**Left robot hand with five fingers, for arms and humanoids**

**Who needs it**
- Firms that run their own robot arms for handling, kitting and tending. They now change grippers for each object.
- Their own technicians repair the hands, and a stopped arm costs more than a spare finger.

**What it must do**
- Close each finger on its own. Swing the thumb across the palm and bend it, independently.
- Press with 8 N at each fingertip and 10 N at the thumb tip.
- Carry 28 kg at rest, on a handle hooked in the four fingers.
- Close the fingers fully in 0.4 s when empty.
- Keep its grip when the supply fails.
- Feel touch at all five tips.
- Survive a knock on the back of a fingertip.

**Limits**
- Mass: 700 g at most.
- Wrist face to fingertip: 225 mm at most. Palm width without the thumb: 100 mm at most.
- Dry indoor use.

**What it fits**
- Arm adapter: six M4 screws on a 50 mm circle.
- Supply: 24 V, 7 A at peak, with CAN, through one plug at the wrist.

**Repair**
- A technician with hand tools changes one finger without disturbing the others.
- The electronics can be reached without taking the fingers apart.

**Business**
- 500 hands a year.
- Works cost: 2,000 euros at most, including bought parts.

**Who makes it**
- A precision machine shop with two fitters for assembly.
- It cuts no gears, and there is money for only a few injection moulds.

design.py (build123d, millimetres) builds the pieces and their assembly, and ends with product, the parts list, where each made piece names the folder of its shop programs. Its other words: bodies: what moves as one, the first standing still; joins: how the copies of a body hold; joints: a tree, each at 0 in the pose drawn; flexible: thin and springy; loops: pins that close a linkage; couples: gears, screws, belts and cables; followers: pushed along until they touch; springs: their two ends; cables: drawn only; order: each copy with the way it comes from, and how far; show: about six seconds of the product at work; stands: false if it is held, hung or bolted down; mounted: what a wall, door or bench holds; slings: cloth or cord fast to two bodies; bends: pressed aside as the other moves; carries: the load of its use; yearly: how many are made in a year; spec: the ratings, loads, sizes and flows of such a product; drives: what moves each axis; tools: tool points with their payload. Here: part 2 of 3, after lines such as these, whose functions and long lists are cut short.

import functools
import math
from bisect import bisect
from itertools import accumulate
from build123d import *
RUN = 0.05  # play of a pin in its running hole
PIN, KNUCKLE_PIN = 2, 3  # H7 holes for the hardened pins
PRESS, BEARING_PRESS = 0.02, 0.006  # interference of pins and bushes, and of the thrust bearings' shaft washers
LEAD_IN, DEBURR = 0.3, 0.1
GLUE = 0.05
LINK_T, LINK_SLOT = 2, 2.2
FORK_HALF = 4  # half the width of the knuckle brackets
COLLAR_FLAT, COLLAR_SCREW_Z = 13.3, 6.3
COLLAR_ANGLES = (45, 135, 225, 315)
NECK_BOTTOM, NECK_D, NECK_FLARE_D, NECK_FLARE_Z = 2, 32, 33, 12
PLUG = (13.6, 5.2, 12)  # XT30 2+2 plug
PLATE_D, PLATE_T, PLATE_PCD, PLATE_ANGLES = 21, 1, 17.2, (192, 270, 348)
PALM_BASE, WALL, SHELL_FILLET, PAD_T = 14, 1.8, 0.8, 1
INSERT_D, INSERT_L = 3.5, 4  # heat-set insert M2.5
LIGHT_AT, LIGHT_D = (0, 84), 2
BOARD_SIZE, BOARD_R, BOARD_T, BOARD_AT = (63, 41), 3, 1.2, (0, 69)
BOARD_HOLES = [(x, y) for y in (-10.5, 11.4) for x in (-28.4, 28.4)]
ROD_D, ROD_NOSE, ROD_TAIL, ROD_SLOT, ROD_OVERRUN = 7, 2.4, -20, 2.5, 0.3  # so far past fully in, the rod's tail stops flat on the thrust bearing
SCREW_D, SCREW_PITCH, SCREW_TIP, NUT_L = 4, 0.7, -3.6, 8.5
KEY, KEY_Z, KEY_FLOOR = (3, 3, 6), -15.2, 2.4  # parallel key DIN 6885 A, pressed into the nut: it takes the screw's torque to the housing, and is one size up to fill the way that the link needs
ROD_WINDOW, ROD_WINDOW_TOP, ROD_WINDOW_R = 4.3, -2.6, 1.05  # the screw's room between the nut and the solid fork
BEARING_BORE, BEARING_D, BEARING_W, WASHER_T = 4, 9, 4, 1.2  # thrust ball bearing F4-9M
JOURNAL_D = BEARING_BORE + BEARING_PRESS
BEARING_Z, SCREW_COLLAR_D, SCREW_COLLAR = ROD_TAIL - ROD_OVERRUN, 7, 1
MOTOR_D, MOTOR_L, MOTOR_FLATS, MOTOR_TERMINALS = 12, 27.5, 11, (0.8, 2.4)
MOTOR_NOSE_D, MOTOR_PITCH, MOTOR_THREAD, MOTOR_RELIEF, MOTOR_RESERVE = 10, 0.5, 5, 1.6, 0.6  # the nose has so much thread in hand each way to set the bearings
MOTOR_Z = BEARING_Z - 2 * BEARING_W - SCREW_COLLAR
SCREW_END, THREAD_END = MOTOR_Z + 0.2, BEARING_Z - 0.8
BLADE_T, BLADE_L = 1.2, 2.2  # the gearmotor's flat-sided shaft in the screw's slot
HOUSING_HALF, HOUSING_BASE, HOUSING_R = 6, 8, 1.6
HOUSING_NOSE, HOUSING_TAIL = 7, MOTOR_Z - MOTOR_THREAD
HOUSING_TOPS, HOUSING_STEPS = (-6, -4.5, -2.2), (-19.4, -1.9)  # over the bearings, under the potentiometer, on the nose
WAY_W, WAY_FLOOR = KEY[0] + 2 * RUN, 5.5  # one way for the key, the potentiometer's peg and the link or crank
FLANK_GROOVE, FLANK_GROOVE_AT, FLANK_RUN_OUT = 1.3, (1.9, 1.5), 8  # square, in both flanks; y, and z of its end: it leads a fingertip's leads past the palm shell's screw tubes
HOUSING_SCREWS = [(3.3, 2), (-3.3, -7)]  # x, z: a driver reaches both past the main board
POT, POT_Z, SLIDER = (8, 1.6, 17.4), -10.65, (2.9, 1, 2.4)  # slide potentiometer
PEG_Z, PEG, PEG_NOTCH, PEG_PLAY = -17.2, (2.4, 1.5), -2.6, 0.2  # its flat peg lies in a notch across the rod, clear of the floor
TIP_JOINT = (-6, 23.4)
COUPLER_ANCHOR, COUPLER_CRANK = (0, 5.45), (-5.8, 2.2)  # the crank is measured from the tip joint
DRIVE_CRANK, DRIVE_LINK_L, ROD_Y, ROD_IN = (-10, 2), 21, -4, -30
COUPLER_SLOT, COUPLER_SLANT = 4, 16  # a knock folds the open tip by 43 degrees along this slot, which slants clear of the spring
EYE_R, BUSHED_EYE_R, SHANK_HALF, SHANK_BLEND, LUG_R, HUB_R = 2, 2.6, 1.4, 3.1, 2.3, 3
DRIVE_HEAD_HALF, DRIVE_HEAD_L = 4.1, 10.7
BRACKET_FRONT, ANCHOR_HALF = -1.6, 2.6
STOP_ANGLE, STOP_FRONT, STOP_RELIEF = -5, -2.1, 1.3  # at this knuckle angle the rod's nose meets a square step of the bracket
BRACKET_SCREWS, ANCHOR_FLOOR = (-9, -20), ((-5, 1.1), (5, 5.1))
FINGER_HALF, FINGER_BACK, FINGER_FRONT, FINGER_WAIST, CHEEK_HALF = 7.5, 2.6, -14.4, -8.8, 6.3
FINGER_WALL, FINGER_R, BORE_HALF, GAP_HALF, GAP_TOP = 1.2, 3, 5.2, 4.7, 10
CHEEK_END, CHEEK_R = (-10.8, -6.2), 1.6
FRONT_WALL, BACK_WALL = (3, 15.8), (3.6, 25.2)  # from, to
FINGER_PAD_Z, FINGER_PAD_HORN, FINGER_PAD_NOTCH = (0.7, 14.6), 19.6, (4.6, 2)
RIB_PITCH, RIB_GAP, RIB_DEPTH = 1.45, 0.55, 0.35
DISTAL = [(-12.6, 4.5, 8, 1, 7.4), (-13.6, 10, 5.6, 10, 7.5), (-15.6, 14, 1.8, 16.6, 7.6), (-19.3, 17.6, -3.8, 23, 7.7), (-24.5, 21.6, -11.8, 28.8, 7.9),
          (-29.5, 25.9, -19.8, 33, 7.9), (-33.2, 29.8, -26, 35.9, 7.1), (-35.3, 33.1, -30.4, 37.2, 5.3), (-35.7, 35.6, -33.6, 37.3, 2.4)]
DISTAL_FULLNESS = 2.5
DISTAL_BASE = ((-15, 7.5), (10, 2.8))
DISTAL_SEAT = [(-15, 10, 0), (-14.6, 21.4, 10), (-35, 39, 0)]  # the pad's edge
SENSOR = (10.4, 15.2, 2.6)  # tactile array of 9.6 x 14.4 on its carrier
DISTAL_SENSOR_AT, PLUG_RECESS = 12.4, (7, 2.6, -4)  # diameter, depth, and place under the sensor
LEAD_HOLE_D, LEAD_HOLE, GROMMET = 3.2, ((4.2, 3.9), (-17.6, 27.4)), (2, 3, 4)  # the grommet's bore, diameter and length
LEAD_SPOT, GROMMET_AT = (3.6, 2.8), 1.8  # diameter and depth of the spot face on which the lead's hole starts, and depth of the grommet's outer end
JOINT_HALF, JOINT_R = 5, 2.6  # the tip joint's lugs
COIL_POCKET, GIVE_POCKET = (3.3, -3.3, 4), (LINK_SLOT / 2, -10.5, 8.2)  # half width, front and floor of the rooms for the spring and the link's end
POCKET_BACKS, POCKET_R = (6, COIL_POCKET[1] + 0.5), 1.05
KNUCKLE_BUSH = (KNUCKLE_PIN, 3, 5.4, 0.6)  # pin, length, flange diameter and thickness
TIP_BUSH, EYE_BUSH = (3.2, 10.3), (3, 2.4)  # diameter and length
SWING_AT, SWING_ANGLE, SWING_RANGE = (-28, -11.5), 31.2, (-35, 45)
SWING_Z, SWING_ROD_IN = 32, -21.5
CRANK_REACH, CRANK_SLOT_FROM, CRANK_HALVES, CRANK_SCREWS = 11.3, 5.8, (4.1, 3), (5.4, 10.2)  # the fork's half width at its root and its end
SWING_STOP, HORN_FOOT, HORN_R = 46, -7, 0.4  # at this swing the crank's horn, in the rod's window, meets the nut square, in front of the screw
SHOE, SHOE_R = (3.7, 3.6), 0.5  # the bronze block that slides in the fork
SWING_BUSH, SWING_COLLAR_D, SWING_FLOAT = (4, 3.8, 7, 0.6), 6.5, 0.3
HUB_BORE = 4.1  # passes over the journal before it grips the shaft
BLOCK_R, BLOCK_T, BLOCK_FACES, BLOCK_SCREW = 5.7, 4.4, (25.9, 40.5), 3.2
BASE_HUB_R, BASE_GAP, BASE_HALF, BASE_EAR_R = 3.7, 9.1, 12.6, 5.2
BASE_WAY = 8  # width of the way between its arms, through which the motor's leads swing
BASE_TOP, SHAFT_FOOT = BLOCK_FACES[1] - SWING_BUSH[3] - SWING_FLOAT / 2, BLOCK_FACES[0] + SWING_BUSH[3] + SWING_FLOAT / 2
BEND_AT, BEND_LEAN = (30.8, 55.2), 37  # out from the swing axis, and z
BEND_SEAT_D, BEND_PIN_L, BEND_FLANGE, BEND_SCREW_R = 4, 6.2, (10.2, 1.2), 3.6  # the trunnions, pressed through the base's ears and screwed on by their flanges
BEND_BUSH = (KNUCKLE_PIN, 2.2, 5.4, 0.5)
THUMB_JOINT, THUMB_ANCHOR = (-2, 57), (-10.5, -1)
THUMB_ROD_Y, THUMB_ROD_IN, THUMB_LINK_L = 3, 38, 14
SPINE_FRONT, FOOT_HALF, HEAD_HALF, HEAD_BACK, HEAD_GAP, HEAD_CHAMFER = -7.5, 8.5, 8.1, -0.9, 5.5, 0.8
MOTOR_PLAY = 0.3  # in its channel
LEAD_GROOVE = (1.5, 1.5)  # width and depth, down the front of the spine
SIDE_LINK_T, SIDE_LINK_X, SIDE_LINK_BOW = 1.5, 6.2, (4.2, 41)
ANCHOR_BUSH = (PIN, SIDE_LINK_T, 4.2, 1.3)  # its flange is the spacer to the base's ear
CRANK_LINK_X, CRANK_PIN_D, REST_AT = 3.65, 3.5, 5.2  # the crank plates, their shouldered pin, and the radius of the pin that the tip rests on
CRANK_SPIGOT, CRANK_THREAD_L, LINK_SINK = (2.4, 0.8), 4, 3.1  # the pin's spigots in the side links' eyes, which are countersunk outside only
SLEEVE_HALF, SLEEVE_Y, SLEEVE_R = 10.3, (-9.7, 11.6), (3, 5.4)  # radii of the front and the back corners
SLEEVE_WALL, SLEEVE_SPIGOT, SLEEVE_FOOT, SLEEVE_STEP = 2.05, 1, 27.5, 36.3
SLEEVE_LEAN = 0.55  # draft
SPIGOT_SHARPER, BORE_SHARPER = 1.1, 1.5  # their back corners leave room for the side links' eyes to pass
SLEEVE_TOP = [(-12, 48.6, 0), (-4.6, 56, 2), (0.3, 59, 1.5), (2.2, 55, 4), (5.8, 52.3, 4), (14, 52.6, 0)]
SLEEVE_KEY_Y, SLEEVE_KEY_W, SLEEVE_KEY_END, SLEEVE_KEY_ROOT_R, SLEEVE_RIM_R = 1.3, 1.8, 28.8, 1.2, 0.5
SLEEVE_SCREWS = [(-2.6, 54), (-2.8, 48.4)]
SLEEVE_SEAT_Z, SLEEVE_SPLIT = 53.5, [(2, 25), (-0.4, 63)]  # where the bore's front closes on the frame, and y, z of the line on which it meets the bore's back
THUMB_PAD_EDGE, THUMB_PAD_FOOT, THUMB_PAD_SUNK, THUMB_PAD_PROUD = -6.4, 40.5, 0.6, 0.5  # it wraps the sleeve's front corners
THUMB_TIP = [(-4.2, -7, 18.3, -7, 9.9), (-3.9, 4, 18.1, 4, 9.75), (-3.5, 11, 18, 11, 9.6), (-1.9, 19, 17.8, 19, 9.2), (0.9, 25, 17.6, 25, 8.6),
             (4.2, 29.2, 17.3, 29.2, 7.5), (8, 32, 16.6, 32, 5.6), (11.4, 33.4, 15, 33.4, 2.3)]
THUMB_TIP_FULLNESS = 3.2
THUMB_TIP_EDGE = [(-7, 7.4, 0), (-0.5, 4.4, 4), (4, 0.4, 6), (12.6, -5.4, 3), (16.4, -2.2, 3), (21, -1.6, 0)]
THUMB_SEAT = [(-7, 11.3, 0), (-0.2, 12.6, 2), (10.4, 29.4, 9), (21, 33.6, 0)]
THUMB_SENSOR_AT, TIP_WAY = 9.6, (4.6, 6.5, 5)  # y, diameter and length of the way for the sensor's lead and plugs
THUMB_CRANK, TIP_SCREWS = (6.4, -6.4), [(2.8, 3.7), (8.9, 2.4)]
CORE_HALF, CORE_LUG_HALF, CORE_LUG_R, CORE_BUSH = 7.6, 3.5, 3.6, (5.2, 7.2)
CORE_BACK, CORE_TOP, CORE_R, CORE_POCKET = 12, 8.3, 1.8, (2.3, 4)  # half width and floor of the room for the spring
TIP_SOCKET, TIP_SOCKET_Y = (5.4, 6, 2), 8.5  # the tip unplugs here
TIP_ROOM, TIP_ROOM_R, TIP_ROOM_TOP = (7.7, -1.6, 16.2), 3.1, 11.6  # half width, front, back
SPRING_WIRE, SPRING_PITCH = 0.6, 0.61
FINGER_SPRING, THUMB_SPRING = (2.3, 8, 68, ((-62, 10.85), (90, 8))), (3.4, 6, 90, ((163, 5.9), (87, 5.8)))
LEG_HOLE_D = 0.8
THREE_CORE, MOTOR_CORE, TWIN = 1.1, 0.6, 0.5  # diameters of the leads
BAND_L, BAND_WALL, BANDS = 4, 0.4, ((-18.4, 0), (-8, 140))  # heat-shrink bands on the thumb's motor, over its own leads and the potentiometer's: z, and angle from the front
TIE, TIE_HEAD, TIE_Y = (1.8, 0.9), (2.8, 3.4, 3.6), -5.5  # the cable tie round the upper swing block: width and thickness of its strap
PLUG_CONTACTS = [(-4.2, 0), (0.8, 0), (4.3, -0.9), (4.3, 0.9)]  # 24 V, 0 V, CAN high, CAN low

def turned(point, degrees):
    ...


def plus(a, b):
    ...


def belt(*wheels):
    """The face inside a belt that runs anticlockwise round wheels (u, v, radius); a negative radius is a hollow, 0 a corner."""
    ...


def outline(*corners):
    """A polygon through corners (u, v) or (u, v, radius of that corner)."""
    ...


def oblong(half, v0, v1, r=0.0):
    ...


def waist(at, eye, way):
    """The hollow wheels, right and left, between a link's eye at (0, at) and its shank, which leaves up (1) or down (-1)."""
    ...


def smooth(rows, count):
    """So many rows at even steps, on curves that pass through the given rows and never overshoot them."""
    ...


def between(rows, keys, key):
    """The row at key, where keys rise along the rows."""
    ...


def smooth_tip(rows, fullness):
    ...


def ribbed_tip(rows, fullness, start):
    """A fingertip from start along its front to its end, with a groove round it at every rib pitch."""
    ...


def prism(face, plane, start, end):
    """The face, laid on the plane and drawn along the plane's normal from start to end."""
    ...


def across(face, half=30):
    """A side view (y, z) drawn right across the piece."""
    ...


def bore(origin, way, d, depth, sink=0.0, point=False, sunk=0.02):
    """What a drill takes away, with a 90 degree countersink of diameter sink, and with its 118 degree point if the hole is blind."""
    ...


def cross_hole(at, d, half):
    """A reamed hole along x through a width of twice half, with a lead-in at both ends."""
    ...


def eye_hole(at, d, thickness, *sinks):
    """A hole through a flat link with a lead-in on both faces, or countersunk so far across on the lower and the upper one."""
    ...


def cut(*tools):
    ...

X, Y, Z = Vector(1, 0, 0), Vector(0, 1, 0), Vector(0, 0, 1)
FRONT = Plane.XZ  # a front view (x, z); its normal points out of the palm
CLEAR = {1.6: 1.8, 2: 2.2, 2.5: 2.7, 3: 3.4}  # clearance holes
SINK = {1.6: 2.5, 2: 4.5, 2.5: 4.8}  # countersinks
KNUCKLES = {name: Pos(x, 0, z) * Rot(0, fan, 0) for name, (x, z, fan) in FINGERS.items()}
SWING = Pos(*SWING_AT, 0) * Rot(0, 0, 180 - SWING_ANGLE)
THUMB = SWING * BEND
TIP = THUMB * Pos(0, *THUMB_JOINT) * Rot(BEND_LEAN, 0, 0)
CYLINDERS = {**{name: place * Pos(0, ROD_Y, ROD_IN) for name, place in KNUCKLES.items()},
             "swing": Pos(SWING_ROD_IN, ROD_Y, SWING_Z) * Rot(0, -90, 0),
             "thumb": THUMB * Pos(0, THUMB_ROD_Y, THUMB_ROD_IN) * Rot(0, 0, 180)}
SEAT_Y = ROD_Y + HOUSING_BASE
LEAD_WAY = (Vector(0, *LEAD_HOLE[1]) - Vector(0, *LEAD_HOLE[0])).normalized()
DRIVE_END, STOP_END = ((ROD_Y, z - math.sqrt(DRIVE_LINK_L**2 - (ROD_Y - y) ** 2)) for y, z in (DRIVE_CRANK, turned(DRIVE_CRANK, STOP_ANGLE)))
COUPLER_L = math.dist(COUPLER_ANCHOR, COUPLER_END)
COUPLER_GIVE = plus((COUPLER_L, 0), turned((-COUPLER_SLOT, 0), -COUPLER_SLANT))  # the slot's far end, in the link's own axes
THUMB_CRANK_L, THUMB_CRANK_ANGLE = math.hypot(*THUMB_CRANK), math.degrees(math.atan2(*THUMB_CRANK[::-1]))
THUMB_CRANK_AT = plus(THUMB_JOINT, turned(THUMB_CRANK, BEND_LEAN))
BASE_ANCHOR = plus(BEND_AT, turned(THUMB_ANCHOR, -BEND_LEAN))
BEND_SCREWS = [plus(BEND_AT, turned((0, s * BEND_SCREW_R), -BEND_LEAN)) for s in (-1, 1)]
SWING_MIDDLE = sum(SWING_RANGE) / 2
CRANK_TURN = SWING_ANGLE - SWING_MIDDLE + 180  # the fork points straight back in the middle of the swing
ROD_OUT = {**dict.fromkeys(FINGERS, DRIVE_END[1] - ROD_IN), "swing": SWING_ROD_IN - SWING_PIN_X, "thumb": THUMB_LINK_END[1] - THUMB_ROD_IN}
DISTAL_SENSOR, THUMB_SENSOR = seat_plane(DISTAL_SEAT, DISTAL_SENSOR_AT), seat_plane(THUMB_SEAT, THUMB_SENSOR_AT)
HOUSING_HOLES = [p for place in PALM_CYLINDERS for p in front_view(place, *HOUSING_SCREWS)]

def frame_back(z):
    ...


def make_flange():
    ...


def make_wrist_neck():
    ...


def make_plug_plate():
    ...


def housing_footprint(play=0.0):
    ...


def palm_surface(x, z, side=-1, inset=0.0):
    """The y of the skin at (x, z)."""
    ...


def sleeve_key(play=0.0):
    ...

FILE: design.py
# ================================================================ electric cylinder
def make_cylinder_housing():
    (rear, deck, nose), (rear_end, deck_end) = HOUSING_TOPS, HOUSING_STEPS
    with BuildPart() as housing:
        with BuildSketch(FRONT.offset(-HOUSING_BASE)):
            add(outline(*housing_footprint()))
        extrude(amount=HOUSING_BASE - rear)
        cut(across(outline((rear - 1, rear_end), (deck, rear_end), (deck, deck_end), (nose, deck_end), (nose, HOUSING_NOSE + 1), (rear - 1, HOUSING_NOSE + 1))))
        with BuildSketch(Plane.XZ):  # the gearmotor's thread, the bearing seat and the rod's guide, in line
            r, core, seat, guide, c = MOTOR_NOSE_D / 2, (MOTOR_NOSE_D - MOTOR_PITCH) / 2, (BEARING_D + RUN) / 2, ROD_D / 2, LEAD_IN
            thread_end = MOTOR_Z - MOTOR_RELIEF + MOTOR_RESERVE
            Polygon((0, HOUSING_TAIL), (core + 1.5 * c, HOUSING_TAIL), (r, HOUSING_TAIL + core + 1.5 * c - r), (r, thread_end), (core, thread_end), (core, MOTOR_Z - 0.2), (seat, MOTOR_Z + 0.2),
                    (seat, BEARING_Z), (guide, BEARING_Z), (guide, HOUSING_NOSE - c), (guide + c, HOUSING_NOSE), (0, HOUSING_NOSE), align=None)
        revolve(axis=Axis.Z, mode=Mode.SUBTRACT)
        with BuildSketch(FRONT.offset(-WAY_FLOOR)):
            SlotCenterPoint((0, HOUSING_NOSE), (0, PEG_Z), WAY_W)
        extrude(amount=15, mode=Mode.SUBTRACT)
        with BuildSketch(FRONT.offset(-FLANK_GROOVE_AT[0])):
            for x in (s * (HOUSING_HALF - FLANK_GROOVE + FLANK_RUN_OUT) for s in (-1, 1)):
                SlotCenterPoint((x, HOUSING_NOSE), (x, FLANK_GROOVE_AT[1]), 2 * FLANK_RUN_OUT)
        extrude(amount=FLANK_GROOVE / 2, both=True, mode=Mode.SUBTRACT)
        cut(*[bore((x, HOUSING_BASE, z), -Y, 2, 4.2) for x, z in HOUSING_SCREWS])
    return housing.part


def make_lead_screw():
    with BuildPart() as screw:
        with BuildSketch(Plane.XZ):
            r, seat, collar, c = SCREW_D / 2, JOURNAL_D / 2, BEARING_Z - BEARING_W, LEAD_IN
            Polygon((0, SCREW_END), (r - c, SCREW_END), (seat, SCREW_END + c), (seat, collar - SCREW_COLLAR), (SCREW_COLLAR_D / 2, collar - SCREW_COLLAR), (SCREW_COLLAR_D / 2, collar),
                    (seat, collar), (seat, BEARING_Z - WASHER_T - c), (r, BEARING_Z - WASHER_T), (r, SCREW_TIP - 0.5), (r - 0.5, SCREW_TIP), (0, SCREW_TIP), align=None)
        revolve(axis=Axis.Z)
        with Locations((0, 0, MOTOR_Z)):
            Box(BLADE_T, SCREW_D + 1, 2 * BLADE_L + 0.4, mode=Mode.SUBTRACT)
    return screw.part


def rod_openings():
    """The window and the fork, seen from the front."""
    return [oblong(ROD_WINDOW / 2, ROD_TAIL + NUT_L, ROD_WINDOW_TOP, ROD_WINDOW_R), oblong(ROD_SLOT / 2, ROD_WINDOW_TOP - 1, ROD_NOSE + 3)]


def make_push_rod():
    with BuildPart() as rod:
        with BuildSketch(Plane.XZ):
            r, c, tapped = (ROD_D - RUN) / 2, LEAD_IN, ROD_TAIL + NUT_L + 2
            Polygon((SCREW_D / 2, ROD_TAIL), (r - c, ROD_TAIL), (r, ROD_TAIL + c), (r, ROD_NOSE - c), (r - c, ROD_NOSE), (0, ROD_NOSE), (0, tapped), (SCREW_D / 2, tapped), align=None)
        revolve(axis=Axis.Z)
        with BuildSketch(FRONT):
            add(rod_openings())
        extrude(amount=ROD_D, both=True, mode=Mode.SUBTRACT)
        with Locations((0, PEG_NOTCH, PEG_Z)):
            Box(ROD_D, ROD_D, PEG[1], align=(Align.CENTER, Align.MAX, Align.CENTER), mode=Mode.SUBTRACT)
        with BuildSketch(FRONT.offset(-KEY_FLOOR)), Locations((0, KEY_Z)):
            SlotOverall(KEY[2] - PRESS, KEY[0] - PRESS, rotation=90)
        extrude(amount=-KEY[1], mode=Mode.SUBTRACT)
        cut(bore((r, 0, 0), -X, PIN, ROD_D, PIN + 2 * LEAD_IN))
    return rod.part


def make_main_board():
    with BuildPart() as board:
        with BuildSketch():
            RectangleRounded(*BOARD_SIZE, BOARD_R)
            with Locations(BOARD_HOLES):
                Circle(CLEAR[2] / 2, mode=Mode.SUBTRACT)
        extrude(amount=BOARD_T)
    return board.part


# ================================================================ finger
def make_knuckle_bracket():
    """The sensor's lead lies beside the rib, whose lower end is the finger's open stop."""
    foot, thin, stop = ROD_IN + HOUSING_NOSE + RUN, ROD_Y + ROD_D / 2 + 0.4, STOP_END[1] + ROD_NOSE
    with BuildPart() as bracket:
        with BuildSketch(Plane.YZ):
            add(outline((SEAT_Y, foot), (SEAT_Y, -4.5, 1), (2.2, -1), (thin, -1), (thin, foot)))
            Circle(HUB_R)
        extrude(amount=FORK_HALF, both=True)
        with BuildSketch(Plane.YZ):
            add(belt((0, 0, HUB_R - 0.6), (*COUPLER_ANCHOR, EYE_R)))
            add(outline((BRACKET_FRONT, -1), (STOP_FRONT, stop), (1, stop), (1, -1)))
        extrude(amount=ANCHOR_HALF, both=True)
        with BuildSketch(Plane.YZ), Locations((thin - STOP_RELIEF / 2, stop - STOP_RELIEF)):
            Circle(STOP_RELIEF)
        extrude(amount=FORK_HALF, both=True, mode=Mode.SUBTRACT)
        cut(across(outline(*ANCHOR_FLOOR, (5, 10), (-5, 10)), LINK_SLOT / 2))
        cut(cross_hole((0, 0), KNUCKLE_PIN + 1, FORK_HALF), cross_hole(COUPLER_ANCHOR, PIN, ANCHOR_HALF))
        cut(*[bore((0, SEAT_Y, z), -Y, 2.5, 7) for z in BRACKET_SCREWS])
    return bracket.part


def finger_section(half, front, radius):
    return outline((-half, FINGER_WAIST + 1), (-half, front, radius), (half, front, radius), (half, FINGER_WAIST + 1))


def make_proximal_segment():
    top, inner_front, inner_back = TIP_JOINT[1] + 4, FINGER_FRONT + FINGER_WALL, FINGER_BACK - FINGER_WALL
    with BuildPart() as segment:
        with BuildSketch(Plane.XY.offset(-10)):
            add(outline((-FINGER_HALF, FINGER_WAIST), (FINGER_HALF, FINGER_WAIST), (FINGER_HALF, FINGER_BACK, FINGER_R), (-FINGER_HALF, FINGER_BACK, FINGER_R)))
            add(finger_section(CHEEK_HALF, FINGER_FRONT, FINGER_R))
        extrude(amount=top + 10)
        with BuildSketch(Plane.YZ):
            add(belt((*CHEEK_END, CHEEK_R), (FINGER_WAIST + 1.9, -4.2, -2.1), (0, 0, 2.7), (4, 0, 0), (4, BACK_WALL[1], 0), (-2, BACK_WALL[1], 0), (*TIP_JOINT, 2.6),
                     (FINGER_FRONT, FRONT_WALL[1], 0), (FINGER_FRONT - 1, FRONT_WALL[1], 0), (FINGER_FRONT - 1, 0.7, 0), (CHEEK_END[0] - CHEEK_R - 2.1, -1.4, -2.1)))
        extrude(amount=FINGER_HALF, both=True, mode=Mode.INTERSECT)
        cut(prism(oblong(GAP_HALF, inner_front, inner_back, 2.1), Plane.XY, -10, GAP_TOP), prism(oblong(BORE_HALF, inner_front, inner_back, 2.1), Plane.XY, GAP_TOP, top))
        cut(prism(oblong(GAP_HALF, -12, FRONT_WALL[0]), FRONT, 6, 20), prism(oblong(GAP_HALF, -12, BACK_WALL[0]), FRONT, -6, 6))
        cut(prism(oblong(ANCHOR_HALF + 0.2, 0, GAP_TOP), FRONT, -6, 0), prism(oblong(BORE_HALF, FRONT_WALL[1], top + 4), FRONT, 8, 20))
        cut(cross_hole((0, 0), KNUCKLE_PIN, FINGER_HALF), cross_hole(TIP_JOINT, PIN, FINGER_HALF), cross_hole(DRIVE_CRANK, PIN, CHEEK_HALF))
    return segment.part


def make_finger_pad():
    front, (bottom, top) = FINGER_FRONT - FINGER_WALL, FINGER_PAD_Z
    with BuildPart() as pad:
        add(prism(finger_section(FINGER_HALF, front, 4), Plane.XY, bottom, FINGER_PAD_HORN))
        add(across(outline((front - 1, 0), (FINGER_WAIST - GLUE, 0), (FINGER_WAIST - GLUE, FINGER_PAD_HORN), (FINGER_WAIST - 2.2, FINGER_PAD_HORN - 0.6), (front - 1, top - 1.2))), mode=Mode.INTERSECT)
        cut(prism(finger_section(CHEEK_HALF + GLUE, FINGER_FRONT - GLUE, FINGER_R + GLUE), Plane.XY, 0, 30))
        cut(prism(oblong(FINGER_PAD_NOTCH[0], -5, FINGER_PAD_NOTCH[1], 1.2), FRONT, 0, 20))
        groove = finger_section(FINGER_HALF + 1, front - 1, 4).cut(finger_section(FINGER_HALF - RIB_DEPTH, front + RIB_DEPTH, 4 - RIB_DEPTH)).face()
        cut(*[prism(groove, Plane.XY, z, z + RIB_GAP) for z in (FINGER_PAD_NOTCH[1] + 1.1 + k * RIB_PITCH for k in range(8))])
    return pad.part


def distal_pad_zone():
    return across(outline(*DISTAL_SEAT, (-45, 39), (-45, DISTAL_SEAT[0][1])))


def plug_recess(seat):
    return bore(seat.from_local_coords((0, PLUG_RECESS[2])), -seat.z_dir, *PLUG_RECESS[:2], point=True)


def distal_pockets():
    """Outline from below, and floor, of the rooms for the spring and for the coupling link's end."""
    return [(oblong(half, front, back, POCKET_R), floor) for (half, front, floor), back in zip((COIL_POCKET, GIVE_POCKET), POCKET_BACKS)]


def leg_hole():
    """Where the spring's moving leg enters the distal segment, and how deep it goes."""
    root, tip = spring_legs(FINGER_SPRING)[0][1]
    return Vector(root.X, root.Y - (LEG_HOLE_D - SPRING_WIRE) / 2, COIL_POCKET[2]), tip.Z + 0.5 - COIL_POCKET[2]


def make_distal_segment():
    (front, back), (mouth, end) = DISTAL_BASE, (Vector(0, *p) for p in LEAD_HOLE)
    with BuildPart() as segment:
        add(smooth_tip(DISTAL, DISTAL_FULLNESS))
        cut(distal_pad_zone(), across(outline(front, back, (back[0], -5), (front[0], -5))))
        with BuildSketch(Plane.YZ):
            add(belt((*COUPLER_CRANK, LUG_R), (0, 0, JOINT_R), (3.4, 7, 0), (-7.3, 8, 0)))
        extrude(amount=FORK_HALF, both=True)
        with BuildSketch(Plane.YZ):
            add(belt((0, 0, JOINT_R), (3.4, 7, 0), (-5, 7, 0)))
        extrude(amount=JOINT_HALF, both=True)
        cut(across(outline((front[0], front[1] - 0.01), (back[0], back[1] - 0.01), (back[0], -5), (front[0], -5)), LINK_SLOT / 2))
        cut(*[prism(view, Plane.XY, -5, floor) for view, floor in distal_pockets()])
        cut(cross_hole((0, 0), TIP_BUSH[0], JOINT_HALF), cross_hole(COUPLER_CRANK, PIN, FORK_HALF), bore(leg_hole()[0], Z, LEG_HOLE_D, leg_hole()[1], point=True))
        cut(plug_recess(DISTAL_SENSOR))
        cut(bore(mouth, LEAD_WAY, *LEAD_SPOT, sunk=LEAD_SPOT[1]))
        cut(bore(mouth, LEAD_WAY, LEAD_HOLE_D, (end - mouth).length, point=True))
    return segment.part


def sensor_room(plane):
    return prism(oblong(SENSOR[0] / 2 + GLUE, -SENSOR[1] / 2 - GLUE, SENSOR[1] / 2 + GLUE, 2), plane, -1, SENSOR[2])


def make_fingertip_pad():
    with BuildPart() as pad:
        add(ribbed_tip(DISTAL, DISTAL_FULLNESS, 6))
        add(distal_pad_zone(), mode=Mode.INTERSECT)
        cut(sensor_room(DISTAL_SENSOR))
    return pad.part


def make_drive_link():
    """Its upper pin is the origin, and it hangs along -z."""
    (head_right, head_left), (right, left) = waist(0, BUSHED_EYE_R, -1), waist(-DRIVE_LINK_L, BUSHED_EYE_R, 1)
    step = [(-SHANK_HALF, -DRIVE_HEAD_L, 0), (SHANK_HALF, -DRIVE_HEAD_L, 0)]
    with BuildPart() as link:
        with BuildSketch(Plane.YZ):
            add(belt((0, 0, BUSHED_EYE_R), head_left, *step, head_right))
        extrude(amount=DRIVE_HEAD_HALF, both=True)
        with BuildSketch(Plane.YZ):
            add(belt((0, -DRIVE_LINK_L, BUSHED_EYE_R), right, *step[::-1], left))
        extrude(amount=EYE_BUSH[1] / 2, both=True)
        cut(cross_hole((0, 0), EYE_BUSH[0], DRIVE_HEAD_HALF), cross_hole((0, -DRIVE_LINK_L), EYE_BUSH[0], EYE_BUSH[1] / 2))
    return link.part


def flat_link(wheels, thickness, eyes):
    """A link cut from sheet, lying along +x from its first eye; eyes are (x, diameter), or (x, diameter, lower countersink, upper countersink)."""
    with BuildPart() as link:
        with BuildSketch():
            add(belt(*wheels))
        extrude(amount=thickness)
        cut(*[tool for x, d, *sinks in eyes for tool in eye_hole((x, 0), d, thickness, *sinks)])
    return link.part


def link_place(start, end, x):
    """Lays a flat link in side view from start toward end, with its underside at x."""
    return Plane((x, *start), (0, end[0] - start[0], end[1] - start[1]), X).location


def make_coupling_link():
    """The spring keeps the fork's pin in the outer end of the slot, where the link pulls it."""
    hollow = plus(COUPLER_GIVE, turned((0, -EYE_R - SHANK_BLEND), -COUPLER_SLANT))
    side, along, r = waist(0, EYE_R, 1)[0]  # in the closed finger this hollow passes over the bracket's hub
    with BuildPart() as link:
        add(flat_link([(0, 0, EYE_R), (*hollow, -SHANK_BLEND), (COUPLER_L, 0, EYE_R), (*COUPLER_GIVE, EYE_R), (along, side, r)], LINK_T, [(0, PIN + RUN)]))
        with BuildSketch():
            add(belt((*COUPLER_GIVE, (PIN + RUN) / 2), (COUPLER_L, 0, (PIN + RUN) / 2)))
        extrude(amount=LINK_T, mode=Mode.SUBTRACT)
        chamfer([edge for face in link.faces().filter_by(Plane.XY) for edge in face.inner_wires().sort_by(Axis.X)[-1].edges()], LEAD_IN)
    return link.part


# ================================================================ thumb
def make_swing_block():
    """The swing axis is z; the bush goes in from the face z = 0."""
    reach = SEAT_Y - SWING_AT[1]
    with BuildPart() as block:
        with BuildSketch():
            add(belt((0, 0, BLOCK_R), (BLOCK_R, reach, 0), (-BLOCK_R, reach, 0)))
        extrude(amount=-BLOCK_T)
        cut(bore((0, 0, 0), -Z, SWING_BUSH[0] + 1, BLOCK_T, SWING_BUSH[0] + 1 + 2 * LEAD_IN))
        cut(*[bore((s * BLOCK_SCREW, reach, -BLOCK_T / 2), -Y, 2, 6.2, point=True) for s in (-1, 1)])
    return block.part


SHAFT_ENDS = (BLOCK_FACES[0] - SWING_BUSH[1], BLOCK_FACES[1] + SWING_BUSH[1])


def make_swing_shaft():
    """It floats by SWING_FLOAT between the flanges of its bushes."""
    (bottom, top), shoulder = SHAFT_ENDS, SWING_Z - LINK_T / 2
    with BuildPart() as shaft:
        with BuildSketch(Plane.XZ):
            r, collar, tight, c = (SWING_BUSH[0] + PRESS) / 2, SWING_COLLAR_D / 2, (HUB_BORE + PRESS) / 2, LEAD_IN
            Polygon((0, bottom), (r - c, bottom), (r, bottom + c), (r, SHAFT_FOOT), (collar, SHAFT_FOOT), (collar, shoulder), (tight, shoulder),
                    (tight, BASE_TOP - 0.2), (r, BASE_TOP), (r, top - c), (r - c, top), (0, top), align=None)
        revolve(axis=Axis.Z)
    return shaft.part


def make_swing_crank(slot=SHOE[0] + RUN):
    """In the thumb base's axes: the tail lies under the base, the fork takes the shoe on the rod's pin, and the horn stops the rod's way out."""
    fork = lambda *corners: [(*turned(c[:2], CRANK_TURN), *c[2:]) for c in corners]
    lever, past = ROD_Y - SWING_AT[1], SWING_STOP - SWING_MIDDLE
    nut = -(ROD_TAIL + NUT_L) - lever * math.tan(math.radians(past))
    horn = [turned((nut, HORN_FOOT), -past), (*turned((nut, lever - SCREW_D / 2), -past), HORN_R)]
    with BuildPart() as crank:
        with BuildSketch():
            add(belt((0, 0, BASE_HUB_R + 0.1), (0, CRANK_SCREWS[1], 3.2)))
            side = [(BASE_HUB_R, 0), (CRANK_HALVES[0], CRANK_SLOT_FROM - 1, 4), (CRANK_HALVES[1], CRANK_REACH, 0.6)]
            add(outline(*fork(*horn, *side[1:], *[(-c[0], *c[1:]) for c in side[::-1]])))
            add(belt(*fork((0, CRANK_SLOT_FROM, slot / 2), (0, CRANK_REACH + 2, slot / 2))), mode=Mode.SUBTRACT)
        extrude(amount=LINK_T)
        cut(bore((0, 0, 0), Z, HUB_BORE + RUN, LINK_T), *[bore((0, y, 0), Z, CLEAR[2], LINK_T, SINK[2]) for y in CRANK_SCREWS])
    return crank.part


def make_crank_shoe():
    with BuildPart() as shoe:
        with BuildSketch():
            RectangleRounded(*SHOE, SHOE_R)
        extrude(amount=LINK_T)
        cut(*eye_hole((0, 0), PIN + RUN, LINK_T))
    return shoe.part


def make_thumb_base():
    bottom = SWING_Z + LINK_T / 2
    with BuildPart() as base:
        with BuildSketch(Plane.YZ):
            add(belt((-5, bottom, 0), (12.4, bottom + 4, 4), (*BEND_AT, BASE_EAR_R), (*BASE_ANCHOR, 2.4), (6.6, BASE_TOP + 4.1, -4.1), (-5, BASE_TOP, 0)))
        extrude(amount=BASE_HALF, both=True)
        with BuildSketch():
            side = [(BASE_HUB_R, 5.4, 4.1), (BASE_HALF, 19, 6), (BASE_HALF, 40), (BASE_GAP, 40), (BASE_GAP, 19.6, 4.1), (5.7, 12.4, 4.1)]
            add(outline((BASE_HUB_R, 0), *side, *[(-c[0], *c[1:]) for c in side[::-1]], (-BASE_HUB_R, 0)))
            Circle(BASE_HUB_R)
        extrude(amount=70, mode=Mode.INTERSECT)
        cut(bore((0, 0, bottom), Z, HUB_BORE, 10, HUB_BORE + 2 * LEAD_IN), *[bore((0, y, bottom), Z, 2, 4.8, point=True) for y in CRANK_SCREWS])
        cut(prism(oblong(BASE_WAY / 2, 0, BEND_AT[0]), Plane.XY, BASE_TOP, BEND_AT[1]))
        cut(cross_hole(BEND_AT, BEND_SEAT_D, BASE_HALF), cross_hole(BASE_ANCHOR, PIN, BASE_HALF), *[bore((-BASE_HALF, *at), X, 1.6, 2 * BASE_HALF) for at in BEND_SCREWS])
    return base.part


BEND_SHOULDER = BASE_GAP + DEBURR - BASE_HALF

def make_bend_pin():
    """Its flange stands on z = 0; below that come the seat in the base's ear and the journal in the thumb's bush."""
    journal, seat, (flange, thickness), c = (KNUCKLE_PIN + PRESS) / 2, (BEND_SEAT_D + PRESS) / 2, BEND_FLANGE, LEAD_IN
    with BuildPart() as pin:
        add(turned_part((0, -BEND_PIN_L), (journal - c, -BEND_PIN_L), (journal, c - BEND_PIN_L), (journal, BEND_SHOULDER), (seat - 0.15, BEND_SHOULDER), (seat, BEND_SHOULDER + 0.15),
                        (seat, 0), (flange / 2, 0), (flange / 2, thickness - 0.2), (flange / 2 - 0.2, thickness), (0, thickness)))
        cut(*[bore((s * BEND_SCREW_R, 0, thickness), -Z, CLEAR[1.6], thickness, SINK[1.6]) for s in (-1, 1)])
    return pin.part


THUMB_SEAT_Y = THUMB_ROD_Y - HOUSING_BASE
THUMB_HOUSING_HOLES = [(-x, THUMB_ROD_IN + z) for x, z in HOUSING_SCREWS]


def make_thumb_frame():
    foot, head, motor = THUMB_ROD_IN + HOUSING_TAIL - RUN, THUMB_ROD_IN + HOUSING_NOSE + RUN, MOTOR_D / 2 + MOTOR_PLAY
    with BuildPart() as frame:
        with BuildSketch(Plane.YZ):  # the spine, on which the cylinder lies between two shoulders
            add(outline((SPINE_FRONT, -3.4, 1.5), (THUMB_ROD_Y - motor, -3.4), (THUMB_ROD_Y - motor, foot), (THUMB_SEAT_Y, foot), (THUMB_SEAT_Y, head + 1), (SPINE_FRONT, head + 1)))
        extrude(amount=HOUSING_HALF, both=True)
        with BuildSketch(Plane.YZ):
            add(outline((-4.3, -3.4, 1), (3.4, -3.4, 3.3), (3.4, foot, 3.3), (-4.3, foot, 1)))
        extrude(amount=FOOT_HALF, both=True)
        with BuildSketch(Plane.YZ):
            add(belt((SPINE_FRONT, head, 0), (HEAD_BACK, head, 0), (*THUMB_JOINT, 2.2), (SPINE_FRONT, THUMB_JOINT[1] - 5, 0)))
        extrude(amount=HEAD_HALF, both=True)
        cut(prism(oblong(motor, THUMB_ROD_Y - motor, 20, MOTOR_D / 2), Plane.XY, -5, foot))
        cut(prism(oblong(BORE_HALF, THUMB_JOINT[1] - HEAD_GAP, 70), FRONT, -5, 10))
        cut(prism(oblong(LEAD_GROOVE[0] / 2, SPINE_FRONT - 1, SPINE_FRONT + LEAD_GROOVE[1]), Plane.XY, -5, 70))
        cut(*[prism(outline((s * (HEAD_HALF - HEAD_CHAMFER), SPINE_FRONT), (s * HEAD_HALF, SPINE_FRONT), (s * HEAD_HALF, SPINE_FRONT + HEAD_CHAMFER)), Plane.XY, head - 1, 70) for s in (-1, 1)])
        cut(cross_hole((0, 0), KNUCKLE_PIN + 1, FOOT_HALF), cross_hole(THUMB_JOINT, PIN, HEAD_HALF))
        cut(*[bore((x, SPINE_FRONT, z), Y, CLEAR[2], 3, SINK[2]) for x, z in THUMB_HOUSING_HOLES])
        cut(*[bore((s * HEAD_HALF, *at), -X * s, 1.6, 3.6) for s in (-1, 1) for at in SLEEVE_SCREWS])
    return frame.part


SIDE_LINK_L = math.dist(THUMB_ANCHOR, THUMB_CRANK_AT)
THUMB_LINK_EYES = [(0, PIN + RUN), (THUMB_LINK_L, CRANK_PIN_D + RUN)]
CRANK_LINK_EYES = [(0, PIN + RUN), (REST_AT, PIN), (THUMB_CRANK_L, CRANK_PIN_D + RUN)]
SIDE_LINK_EYES = [(0, PIN + 1), (SIDE_LINK_L, CRANK_SPIGOT[0], CRANK_SPIGOT[0] + 2 * DEBURR, LINK_SINK)]


def make_thumb_link():
    """From the rod's pin to the crank pin."""
    (low, high), (low_end, high_end) = ([(v, u, r) for u, v, r in waist(*eye)[::-1]] for eye in ((0, EYE_R, 1), (THUMB_LINK_L, BUSHED_EYE_R, -1)))
    return flat_link([(0, 0, EYE_R), low, low_end, (THUMB_LINK_L, 0, BUSHED_EYE_R), high_end, high], LINK_T, THUMB_LINK_EYES)


def make_crank_link():
    """From the tip joint to the crank pin."""
    return flat_link([(0, 0, BUSHED_EYE_R), (THUMB_CRANK_L, 0, BUSHED_EYE_R)], SIDE_LINK_T, CRANK_LINK_EYES)


def make_side_link():
    """From the anchor on the base to the crank pin; it bows round the sleeve's bore."""
    lean = math.degrees(math.atan2(THUMB_CRANK_AT[1] - THUMB_ANCHOR[1], THUMB_CRANK_AT[0] - THUMB_ANCHOR[0]))
    x, y = turned((SIDE_LINK_BOW[0] - THUMB_ANCHOR[0], SIDE_LINK_BOW[1] - THUMB_ANCHOR[1]), -lean)
    return flat_link([(0, 0, BUSHED_EYE_R), (x, y + 20, 20 + EYE_R), (SIDE_LINK_L, 0, EYE_R), (x, y + 20, EYE_R - 20)], SIDE_LINK_T, SIDE_LINK_EYES)


def make_mirrored_side_link():
    with BuildPart() as link:
        add(make_side_link())
        mirror(about=Plane.XY.offset(SIDE_LINK_T / 2), mode=Mode.REPLACE)
    return link.part


CRANK_PIN_END, CRANK_MOUTH_D = SIDE_LINK_X + CRANK_SPIGOT[1], 1.9


def make_thumb_crank_pin():
    """Its spigots carry the side links' pull; the screws only hold the links against its shoulders."""
    r, spigot, c = CRANK_PIN_D / 2, (CRANK_SPIGOT[0] + PRESS) / 2, DEBURR
    half = [(r, SIDE_LINK_X - c), (r - c, SIDE_LINK_X), (spigot, SIDE_LINK_X), (spigot, CRANK_PIN_END - c), (spigot - c, CRANK_PIN_END), (0, CRANK_PIN_END)]
    with BuildPart() as pin:
        add(turned_part(*[(u, -z) for u, z in half[::-1]], *half))
        cut(*[bore((0, 0, s * CRANK_PIN_END), -Z * s, 1.6, CRANK_THREAD_L, CRANK_MOUTH_D) for s in (-1, 1)])
    return pin.part


def make_tip_core():
    """The spring holds its heel on the rest pin between the crank plates; a knock lifts it off."""
    heel = lambda along, r: (*turned((along, (PIN + PRESS) / 2 + r), THUMB_CRANK_ANGLE), r)
    block = [(CORE_BACK, 3, CORE_R), (CORE_BACK, CORE_TOP - CORE_R, CORE_R), (TIP_SCREWS[0][0] + 0.3, CORE_TOP - CORE_R, CORE_R)]
    with BuildPart() as core:
        with BuildSketch(Plane.YZ):
            add(belt((0, 0, CORE_LUG_R), heel(REST_AT - 0.25, -1.3), heel(REST_AT + 0.7, 0.6), *block))
        extrude(amount=CORE_LUG_HALF, both=True)
        with BuildSketch(Plane.YZ):
            add(belt(*[(*at, CORE_R - 0.1) for at in TIP_SCREWS], *block))
        extrude(amount=CORE_HALF, both=True)
        cut(prism(oblong(CORE_POCKET[0], -10, CORE_POCKET[1]), Plane.XY, -10, 15))
        cut(cross_hole((0, 0), CORE_BUSH[0], CORE_LUG_HALF), *[bore((-CORE_HALF, *at), X, 1.6, 2 * CORE_HALF) for at in TIP_SCREWS])
    return core.part


def sleeve_body(inset, bottom, top, lean=0.0, sharper=0.0):
    """A length of the sleeve's section, so far inside its skin; it narrows upward by lean degrees."""
    def section(z, inset):
        half, front, back = SLEEVE_HALF - inset, SLEEVE_Y[0] + inset, SLEEVE_Y[1] - inset
        r0, r1 = SLEEVE_R[0] - inset, SLEEVE_R[1] - inset - sharper
        return Pos(0, 0, z) * outline((-half, front, r0), (half, front, r0), (half, back, r1), (-half, back, r1)).outer_wire()
    return Solid.make_loft([section(bottom, inset), section(top, inset + (top - bottom) * math.tan(math.radians(lean)))], ruled=True)


def sleeve_bores():
    """The back of the bore widens upward, for the side links. Its front narrows upward, and seats on the flanks and the front of the frame's head."""
    front = across(outline(*SLEEVE_SPLIT, (-15, SLEEVE_SPLIT[1][1]), (-15, SLEEVE_SPLIT[0][1])))
    seat = SLEEVE_HALF - HEAD_HALF - (SLEEVE_SEAT_Z - SLEEVE_FOOT + 1) * math.tan(math.radians(SLEEVE_LEAN))
    return (sleeve_body(SLEEVE_WALL + 0.01, SLEEVE_FOOT - 1, 62, -SLEEVE_LEAN, BORE_SHARPER).cut(front).solid(),
            sleeve_body(seat, SLEEVE_FOOT - 1, 62, SLEEVE_LEAN).intersect(front).solid())


SLEEVE_HEADS = [(SLEEVE_HALF - (z - SLEEVE_STEP) * math.tan(math.radians(SLEEVE_LEAN)) - 0.1, y, z) for y, z in SLEEVE_SCREWS]


def sleeve_crown():
    """What is cut away above the sleeve's top edge."""
    return across(outline(*SLEEVE_TOP, (14, 65), (-12, 65)))


def thumb_pad_blank(sunk, proud, play=0.0):
    layer = sleeve_body(-proud, SLEEVE_STEP, 61, SLEEVE_LEAN).cut(sleeve_body(sunk, SLEEVE_STEP, 61, SLEEVE_LEAN))
    return layer.intersect(prism(oblong(15, -15, THUMB_PAD_EDGE + play), Plane.XY, THUMB_PAD_FOOT - play, 60)).solid()


def make_thumb_sleeve(drilled=True):
    with BuildPart() as sleeve:
        add(sleeve_body(0, SLEEVE_STEP, 61, SLEEVE_LEAN))
        cut(sleeve_crown())
        fillet(sleeve.edges(Select.NEW), SLEEVE_RIM_R)
        add(sleeve_body(SLEEVE_SPIGOT + 0.09, SLEEVE_FOOT, SLEEVE_STEP, -SLEEVE_LEAN, SPIGOT_SHARPER))
        add(across(sleeve_key(), SLEEVE_HALF - 0.06))
        cut(*sleeve_bores())
        cut(thumb_pad_blank(THUMB_PAD_SUNK, 1, GLUE))
        if drilled:
            cut(*[bore((s * x, y, z), -X * s, CLEAR[1.6], 3, SINK[1.6], sunk=1) for x, y, z in SLEEVE_HEADS for s in (-1, 1)])
    return sleeve.part


def make_thumb_pad():
    with BuildPart() as pad:
        add(thumb_pad_blank(THUMB_PAD_SUNK - GLUE, THUMB_PAD_PROUD))
        cut(sleeve_crown())
        skin = thumb_pad_blank(RIB_DEPTH - THUMB_PAD_PROUD, 2)
        for z in (THUMB_PAD_FOOT + 1 + k * RIB_PITCH for k in range(6)):
            cut(skin.intersect(prism(oblong(SLEEVE_HALF - SLEEVE_R[0], z, z + RIB_GAP), FRONT, 0, 15)).solid())
    return pad.part


def thumb_pad_zone():
    return across(outline(*THUMB_SEAT, (21, 45), (-7, 45)))


def tip_side(y, z):
    """The half width of the thumb tip at (y, z)."""
    rows = smooth(THUMB_TIP, 60)
    y0, _, y1, _, half = between(rows, [r[1] for r in rows], z)
    return half * (1 - abs((2 * y - y0 - y1) / (y1 - y0)) ** THUMB_TIP_FULLNESS) ** (1 / THUMB_TIP_FULLNESS)


TIP_HEADS = [(tip_side(y - 1.2, z) - 0.05, y, z) for y, z in TIP_SCREWS]


def make_thumb_tip_shell():
    with BuildPart() as shell:
        add(smooth_tip(THUMB_TIP, THUMB_TIP_FULLNESS))
        cut(thumb_pad_zone(), across(outline(*THUMB_TIP_EDGE, (21, -10), (-7, -10))), prism(oblong(*TIP_ROOM, TIP_ROOM_R), Plane.XY, -8, TIP_ROOM_TOP))
        cut(*[bore((s * x, y, z), -X * s, CLEAR[1.6], 3, SINK[1.6], sunk=1) for x, y, z in TIP_HEADS for s in (-1, 1)])
        cut(bore((0, TIP_WAY[0], TIP_ROOM_TOP), Z, *TIP_WAY[1:], point=True))
        cut(plug_recess(THUMB_SENSOR))
    return shell.part


def make_thumb_tip_pad():
    with BuildPart() as pad:
        add(ribbed_tip(THUMB_TIP, THUMB_TIP_FULLNESS, 15))
        add(thumb_pad_zone(), mode=Mode.INTERSECT)
        cut(sensor_room(THUMB_SENSOR))
    return pad.part


def spring_legs(spring):
    """Root and tip of both legs of a torsion spring that is wound about x."""
    radius, turns, _, legs = spring
    sweep = 360 * turns + (legs[1][0] - legs[0][0] - 180) % 360
    roots = [Vector(s * SPRING_PITCH * sweep / 720, *turned((radius, 0), angle - 90 * s)) for s, (angle, _) in zip((-1, 1), legs)]
    return [(root, root + Vector(0, *turned((length, 0), angle))) for root, (angle, length) in zip(roots, legs)], sweep


def torsion_spring(sizes):
    ends, r = spring_legs(sizes)[0], SPRING_WIRE / 2
    with BuildPart() as spring:
        with BuildSketch(Plane.YZ):
            Circle(sizes[0] + r + 0.01)
            Circle(sizes[0] - r - 0.01, mode=Mode.SUBTRACT)
        extrude(amount=ends[1][0].X + r + 0.01, both=True)
        add([Solid.make_cylinder(r, (tip - root).length, Plane(root, z_dir=tip - root)) for root, tip in ends])
    return spring.part


def make_finger_spring():
    return torsion_spring(FINGER_SPRING)


def make_thumb_spring():
    return torsion_spring(THUMB_SPRING)


def turned_part(*profile):
    with BuildPart() as part:
        with BuildSketch(Plane.XZ):
            Polygon(*profile, align=None)
        revolve(axis=Axis.Z)
    return part.part


def bush_diameters(pin):
    """Bore and outside; pressing the bush in closes its bore by the interference."""
    return pin + RUN + PRESS, pin + 1 + PRESS


def flanged_bush(pin, length, flange_d, flange_t):
    """Its flange stands on z = 0, and its body runs down from there."""
    inner, outer = (d / 2 for d in bush_diameters(pin))
    return turned_part((inner, -length), (outer - 0.15, -length), (outer, 0.15 - length), (outer, 0), (flange_d / 2, 0), (flange_d / 2, flange_t), (inner, flange_t))


def make_knuckle_bush():
    return flanged_bush(*KNUCKLE_BUSH)


def make_swing_bush():
    return flanged_bush(*SWING_BUSH)


def make_bend_bush():
    return flanged_bush(*BEND_BUSH)


def make_anchor_bush():
    return flanged_bush(*ANCHOR_BUSH)


def plain_bush(d, length):
    """For the small pins; it is centred on the origin."""
    inner, outer, half = bush_diameters(PIN)[0] / 2, (d + PRESS) / 2, length / 2
    return turned_part((inner, -half), (outer - 0.15, -half), (outer, 0.15 - half), (outer, half), (inner, half))


def make_tip_bush():
    """It passes through both lugs, and is the spring's arbor."""
    return plain_bush(*TIP_BUSH)


def make_core_bush():
    return plain_bush(*CORE_BUSH)


def make_eye_bush():
    return plain_bush(*EYE_BUSH)


# ================================================================ bought parts
def make_screw(d, length, head_d, head_h=None, drive="hex"):
    """A screw that points to -z: countersunk, or with a domed head of head_h."""
    r, top = d / 2, head_h or 0
    head = [(r, 0), (head_d / 2, 0), (head_d / 2, 0.4 * top), (0.42 * head_d, 0.75 * top), (0.3 * head_d, top)] if head_h else [(r, r - head_d / 2), (head_d / 2, 0)]
    with BuildPart() as screw:
        add(turned_part((0, -length), (0.8 * r, -length), (r, 0.2 * r - length), *head, (0, top)))
        with BuildSketch(Plane.XY.offset(top)):
            if drive == "hex":
                RegularPolygon(0.32 * d, 6, major_radius=False)
            else:
                Rectangle(0.55 * head_d, 0.13 * head_d)
                Rectangle(0.13 * head_d, 0.55 * head_d)
        extrude(amount=-0.35 * d, mode=Mode.SUBTRACT)
    return screw.part


def make_pin(d, length):
    r, c = d / 2, 0.1 * d
    return turned_part((0, 0), (r - c, 0), (r, c), (r, length - c), (r - c, length), (0, length))


def make_tube(inner_d, outer_d, length):
    return turned_part((inner_d / 2, 0), (outer_d / 2, 0), (outer_d / 2, length), (inner_d / 2, length))


def make_potentiometer():
    """In the cylinder's axes; the track lies in the floor of its channel."""
    with BuildPart() as pot:
        with Locations((0, HOUSING_TOPS[1], POT_Z)):
            Box(*POT, align=(Align.CENTER, Align.MAX, Align.CENTER))
            Box(SLIDER[0] + 0.1, SLIDER[1] + RUN, POT[2] - 1, align=(Align.CENTER, Align.MAX, Align.CENTER), mode=Mode.SUBTRACT)
    return pot.part


def make_slider():
    with BuildPart() as slider:
        with Locations((0, HOUSING_TOPS[1] - 0.02, PEG_Z)):
            Box(*SLIDER, align=(Align.CENTER, Align.MAX, Align.CENTER))
        with BuildSketch(FRONT.offset(PEG_PLAY - PEG_NOTCH)), Locations((0, PEG_Z)):
            Rectangle(PEG[0], PEG[1] - 0.01)
        extrude(amount=2)
    return slider.part


def make_key():
    """In the rod's axes."""
    with BuildPart() as key:
        with BuildSketch(FRONT.offset(-KEY_FLOOR)), Locations((0, KEY_Z)):
            SlotOverall(KEY[2], KEY[0], rotation=90)
        extrude(amount=-KEY[1])
        chamfer([edge for face in key.faces().filter_by(Axis.Y) for edge in face.edges()], 0.16)
    return key.part


BAND_LEAD = (MOTOR_D + THREE_CORE) / 2


def make_lead_band():
    """Shrunk on the motor, over leads that lie on its -y side."""
    section = lambda more: belt((0, 0, (MOTOR_D - PRESS) / 2 + more), (0, -BAND_LEAD, THREE_CORE / 2 + more))
    with BuildPart() as band:
        with BuildSketch():
            add(section(BAND_WALL))
            add(section(0), mode=Mode.SUBTRACT)
        extrude(amount=BAND_L)
    return band.part


def make_cable_tie():
    """Drawn tight round a swing block, over leads that lie on its +x side; the tail is cut off."""
    x, z, leads = BLOCK_R, BLOCK_T / 2, (BLOCK_R + THREE_CORE / 2, BLOCK_T / 2 - THREE_CORE / 2, THREE_CORE / 2)
    section = lambda more: belt((-x, -z, more), (leads[0], -leads[1], leads[2] + more), (*leads[:2], leads[2] + more), (-x, z, more))
    with BuildPart() as tie:
        with BuildSketch(FRONT):
            add(section(TIE[1]))
            add(section(0), mode=Mode.SUBTRACT)
        extrude(amount=TIE[0] / 2, both=True)
        with Locations((-x, 0, 0)):
            Box(*TIE_HEAD, align=(Align.MAX, Align.CENTER, Align.CENTER))
    return tie.part


def make_tip_socket():
    with BuildPart() as socket:
        Box(*TIP_SOCKET, align=(Align.CENTER, Align.CENTER, Align.MIN))
    return socket.part


def make_shaft_washer():
    return make_tube(BEARING_BORE, BEARING_D - 0.2, BEARING_W - WASHER_T - 0.02)


def make_housing_washer():
    inner, outer = BEARING_BORE / 2 + 0.1, BEARING_D / 2
    return turned_part((inner, BEARING_W - WASHER_T), (outer, BEARING_W - WASHER_T), (outer, BEARING_W), (inner, BEARING_W))


def make_gearmotor():
    """Coreless motor and planetary head. Its shoulder is not a stop: its nose is screwed in until the bearings have no end play, and thread locker keeps it there."""
    r, nose, pilot, head = MOTOR_D / 2, MOTOR_NOSE_D / 2, BEARING_D / 2 - 0.05, -MOTOR_THREAD - MOTOR_RESERVE
    with BuildPart() as motor:
        add(turned_part((0, -MOTOR_L), (r - 0.4, -MOTOR_L), (r, 0.4 - MOTOR_L), (r, -10), (r - 0.2, -9.8), (r, -9.6), (r, head), (nose, head), (nose, -MOTOR_RELIEF),
                        (pilot, -MOTOR_RELIEF), (pilot, 0), (2.5, 0), (2.5, -0.3), (1.52, -0.3), (1.52, -4), (0, -4)))
        with Locations([(s * (MOTOR_FLATS + 2) / 2, 0, head) for s in (-1, 1)]):
            Box(2, MOTOR_D, 3, align=(Align.CENTER, Align.CENTER, Align.MAX), mode=Mode.SUBTRACT)
    return motor.part


def make_gearmotor_shaft():
    with BuildPart() as shaft:
        add(turned_part((0, -3.95), (1.5, -3.95), (1.5, BLADE_L), (0, BLADE_L)))
        with Locations((1.5 + (BLADE_T - 0.04) / 2, 0, BLADE_L - 0.1), (-1.5 - (BLADE_T - 0.04) / 2, 0, BLADE_L - 0.1)):
            Box(3, 4, 2 * BLADE_L, mode=Mode.SUBTRACT)
    return shaft.part


def make_tactile_sensor():
    with BuildPart() as sensor:
        with BuildSketch():
            RectangleRounded(*SENSOR[:2], 2)
        extrude(amount=SENSOR[2])
    return sensor.part


def make_plug():
    """The mouth of the keyed plug faces -z."""
    with BuildPart() as plug:
        with BuildSketch():
            RectangleRounded(*PLUG[:2], 1.55)
        extrude(amount=PLUG[2])
        with BuildSketch():
            add(outline((-6.1, -1.9, 0.8), (6.1, -1.9, 0.3), (6.1, 1, 0), (5.2, 1.9, 0), (-6.1, 1.9, 0.8)))
            with Locations(PLUG_CONTACTS[:2]):
                Circle(1, mode=Mode.SUBTRACT)
            with Locations(PLUG_CONTACTS[2:]):
                Circle(0.35, mode=Mode.SUBTRACT)
        extrude(amount=5.5, mode=Mode.SUBTRACT)
    return plug.part


LIGHT_TOP = round(palm_surface(*LIGHT_AT, 1), 1)


def make_light_pipe():
    """Its head lies against the inside of the back shell."""
    r = LIGHT_D / 2
    return turned_part((0, -5), (r + 0.5, -5), (r + 0.5, -WALL - 0.1), (r, -WALL - 0.1), (r, -0.2), (r - 0.2, 0), (0, 0))


# ================================================================ placing
def toward(origin, way):
    """Stands a part's z axis along way."""
    return Plane(origin, z_dir=way).location


def pin_at(at, length):
    return toward((-length / 2, *at), X)


def both_sides(at, half, way=1):
    return [toward((s * half, *at), X * s * way) for s in (-1, 1)]


def from_back(holes, y=None):
    return [toward((x, y or frame_back(z), z), Y) for x, z in holes]


def numbered(name, *numbers):
    return [f"{name}-{n}" for n in numbers]


if __name__ == "__main__":
    knuckles, cylinders = list(KNUCKLES.values()), list(CYLINDERS.values())
    tips = [place * Pos(0, *TIP_JOINT) for place in knuckles]
    rods = [place * Pos(0, 0, ROD_OUT[name]) for name, place in CYLINDERS.items()]
    bearings = [place * toward((0, 0, z), Z * s) for place in cylinders for z, s in ((BEARING_Z - BEARING_W, 1), (MOTOR_Z + BEARING_W, -1))]
    drive_link_place = Pos(0, *DRIVE_CRANK) * Rot(math.degrees(math.asin((ROD_Y - DRIVE_CRANK[0]) / DRIVE_LINK_L)), 0, 0)
    knuckle_bushes = [place * side for place in knuckles for side in both_sides((0, 0), FORK_HALF)]
    bend_pins = [THUMB * Plane((s * BASE_HALF, 0, 0), Z, X * s).location for s in (-1, 1)]
    bend_screws = [SWING * side for at in BEND_SCREWS for side in both_sides(at, BASE_HALF + BEND_FLANGE[1] - 0.05)]
    eye_bushes = [place * drive_link_place * toward((x, 0, z), X * way) for place in knuckles
                  for x, z, way in ((0, -DRIVE_LINK_L, 1), *[(s * (DRIVE_HEAD_HALF - EYE_BUSH[1] / 2), 0, s) for s in (-1, 1)])]
    seat_screws = from_back(HOUSING_HOLES[:-2]) + [THUMB * toward((x, SPINE_FRONT, z), -Y) for x, z in THUMB_HOUSING_HOLES]
    cover_screws = [place * side for place, heads in ((THUMB, SLEEVE_HEADS), (TIP, TIP_HEADS)) for x, *at in heads for side in both_sides(at, x)]
    link_screws = [THUMB * side for side in both_sides(THUMB_CRANK_AT, SIDE_LINK_X + SIDE_LINK_T - 0.05)]
    crank_place = SWING * Pos(0, 0, SWING_Z - LINK_T / 2)

    housing, lead_screw, push_rod, key = make_cylinder_housing(), make_lead_screw(), make_push_rod(), make_key()
    gearmotor, gearmotor_shaft, potentiometer, slider = make_gearmotor(), make_gearmotor_shaft(), make_potentiometer(), make_slider()
    housing_washer, shaft_washer = make_housing_washer(), make_shaft_washer()
    bracket, proximal, distal = make_knuckle_bracket(), make_proximal_segment(), make_distal_segment()
    finger_pad, fingertip_pad, sensor = make_finger_pad(), make_fingertip_pad(), make_tactile_sensor()
    drive_link, coupling_link, swing_block, band = make_drive_link(), make_coupling_link(), make_swing_block(), make_lead_band()
    finger_spring, crank_link, grommet, insert = make_finger_spring(), make_crank_link(), make_tube(*GROMMET), make_tube(2.5, INSERT_D, -INSERT_L)
    knuckle_bush, tip_bush, eye_bush, swing_bush, anchor_bush = make_knuckle_bush(), make_tip_bush(), make_eye_bush(), make_swing_bush(), make_anchor_bush()
    knuckle_pin, bend_pin, bend_bush = make_pin(KNUCKLE_PIN + PRESS, 14), make_bend_pin(), make_bend_bush()
    pin = {length: make_pin(PIN + PRESS, length) for length in (5, 6, 8, 10, 12, 14, 16, 25)}
    m2x6, m2x8, m2x10 = (make_screw(2, length, 4.48) for length in (6, 8, 10))
    m25x6, m25x30, m16 = make_screw(2.5, 6, 4.7, drive="cross"), make_screw(2.5, 30, 4.7, drive="cross"), make_screw(1.6, 4.5, 2.4)
    m16x4 = make_screw(1.6, 4, 3, drive="cross")
    m3x6, m3x10, m2_pan, m25_pan = make_screw(3, 6, 5.7, 1.65), make_screw(3, 10, 5.7, 1.65), make_screw(2, 5, 4, 1.6, "cross"), make_screw(2.5, 10, 5, 2.1, "cross")

    assembly = Compound(children=[
        Pos() * make_wrist_neck(),  # Wrist neck-1
        Pos() * make_flange(),  # Flange-1
        *[Rot(0, 0, a) * toward((COLLAR_FLAT, 0, COLLAR_SCREW_Z), X) * m3x6 for a in COLLAR_ANGLES],  # Collar screw
        Pos(0, 0, NECK_BOTTOM - PLATE_T) * make_plug(),  # Supply plug-1
        Pos(0, 0, NECK_BOTTOM - PLATE_T) * make_plug_plate(),  # Plug plate-1
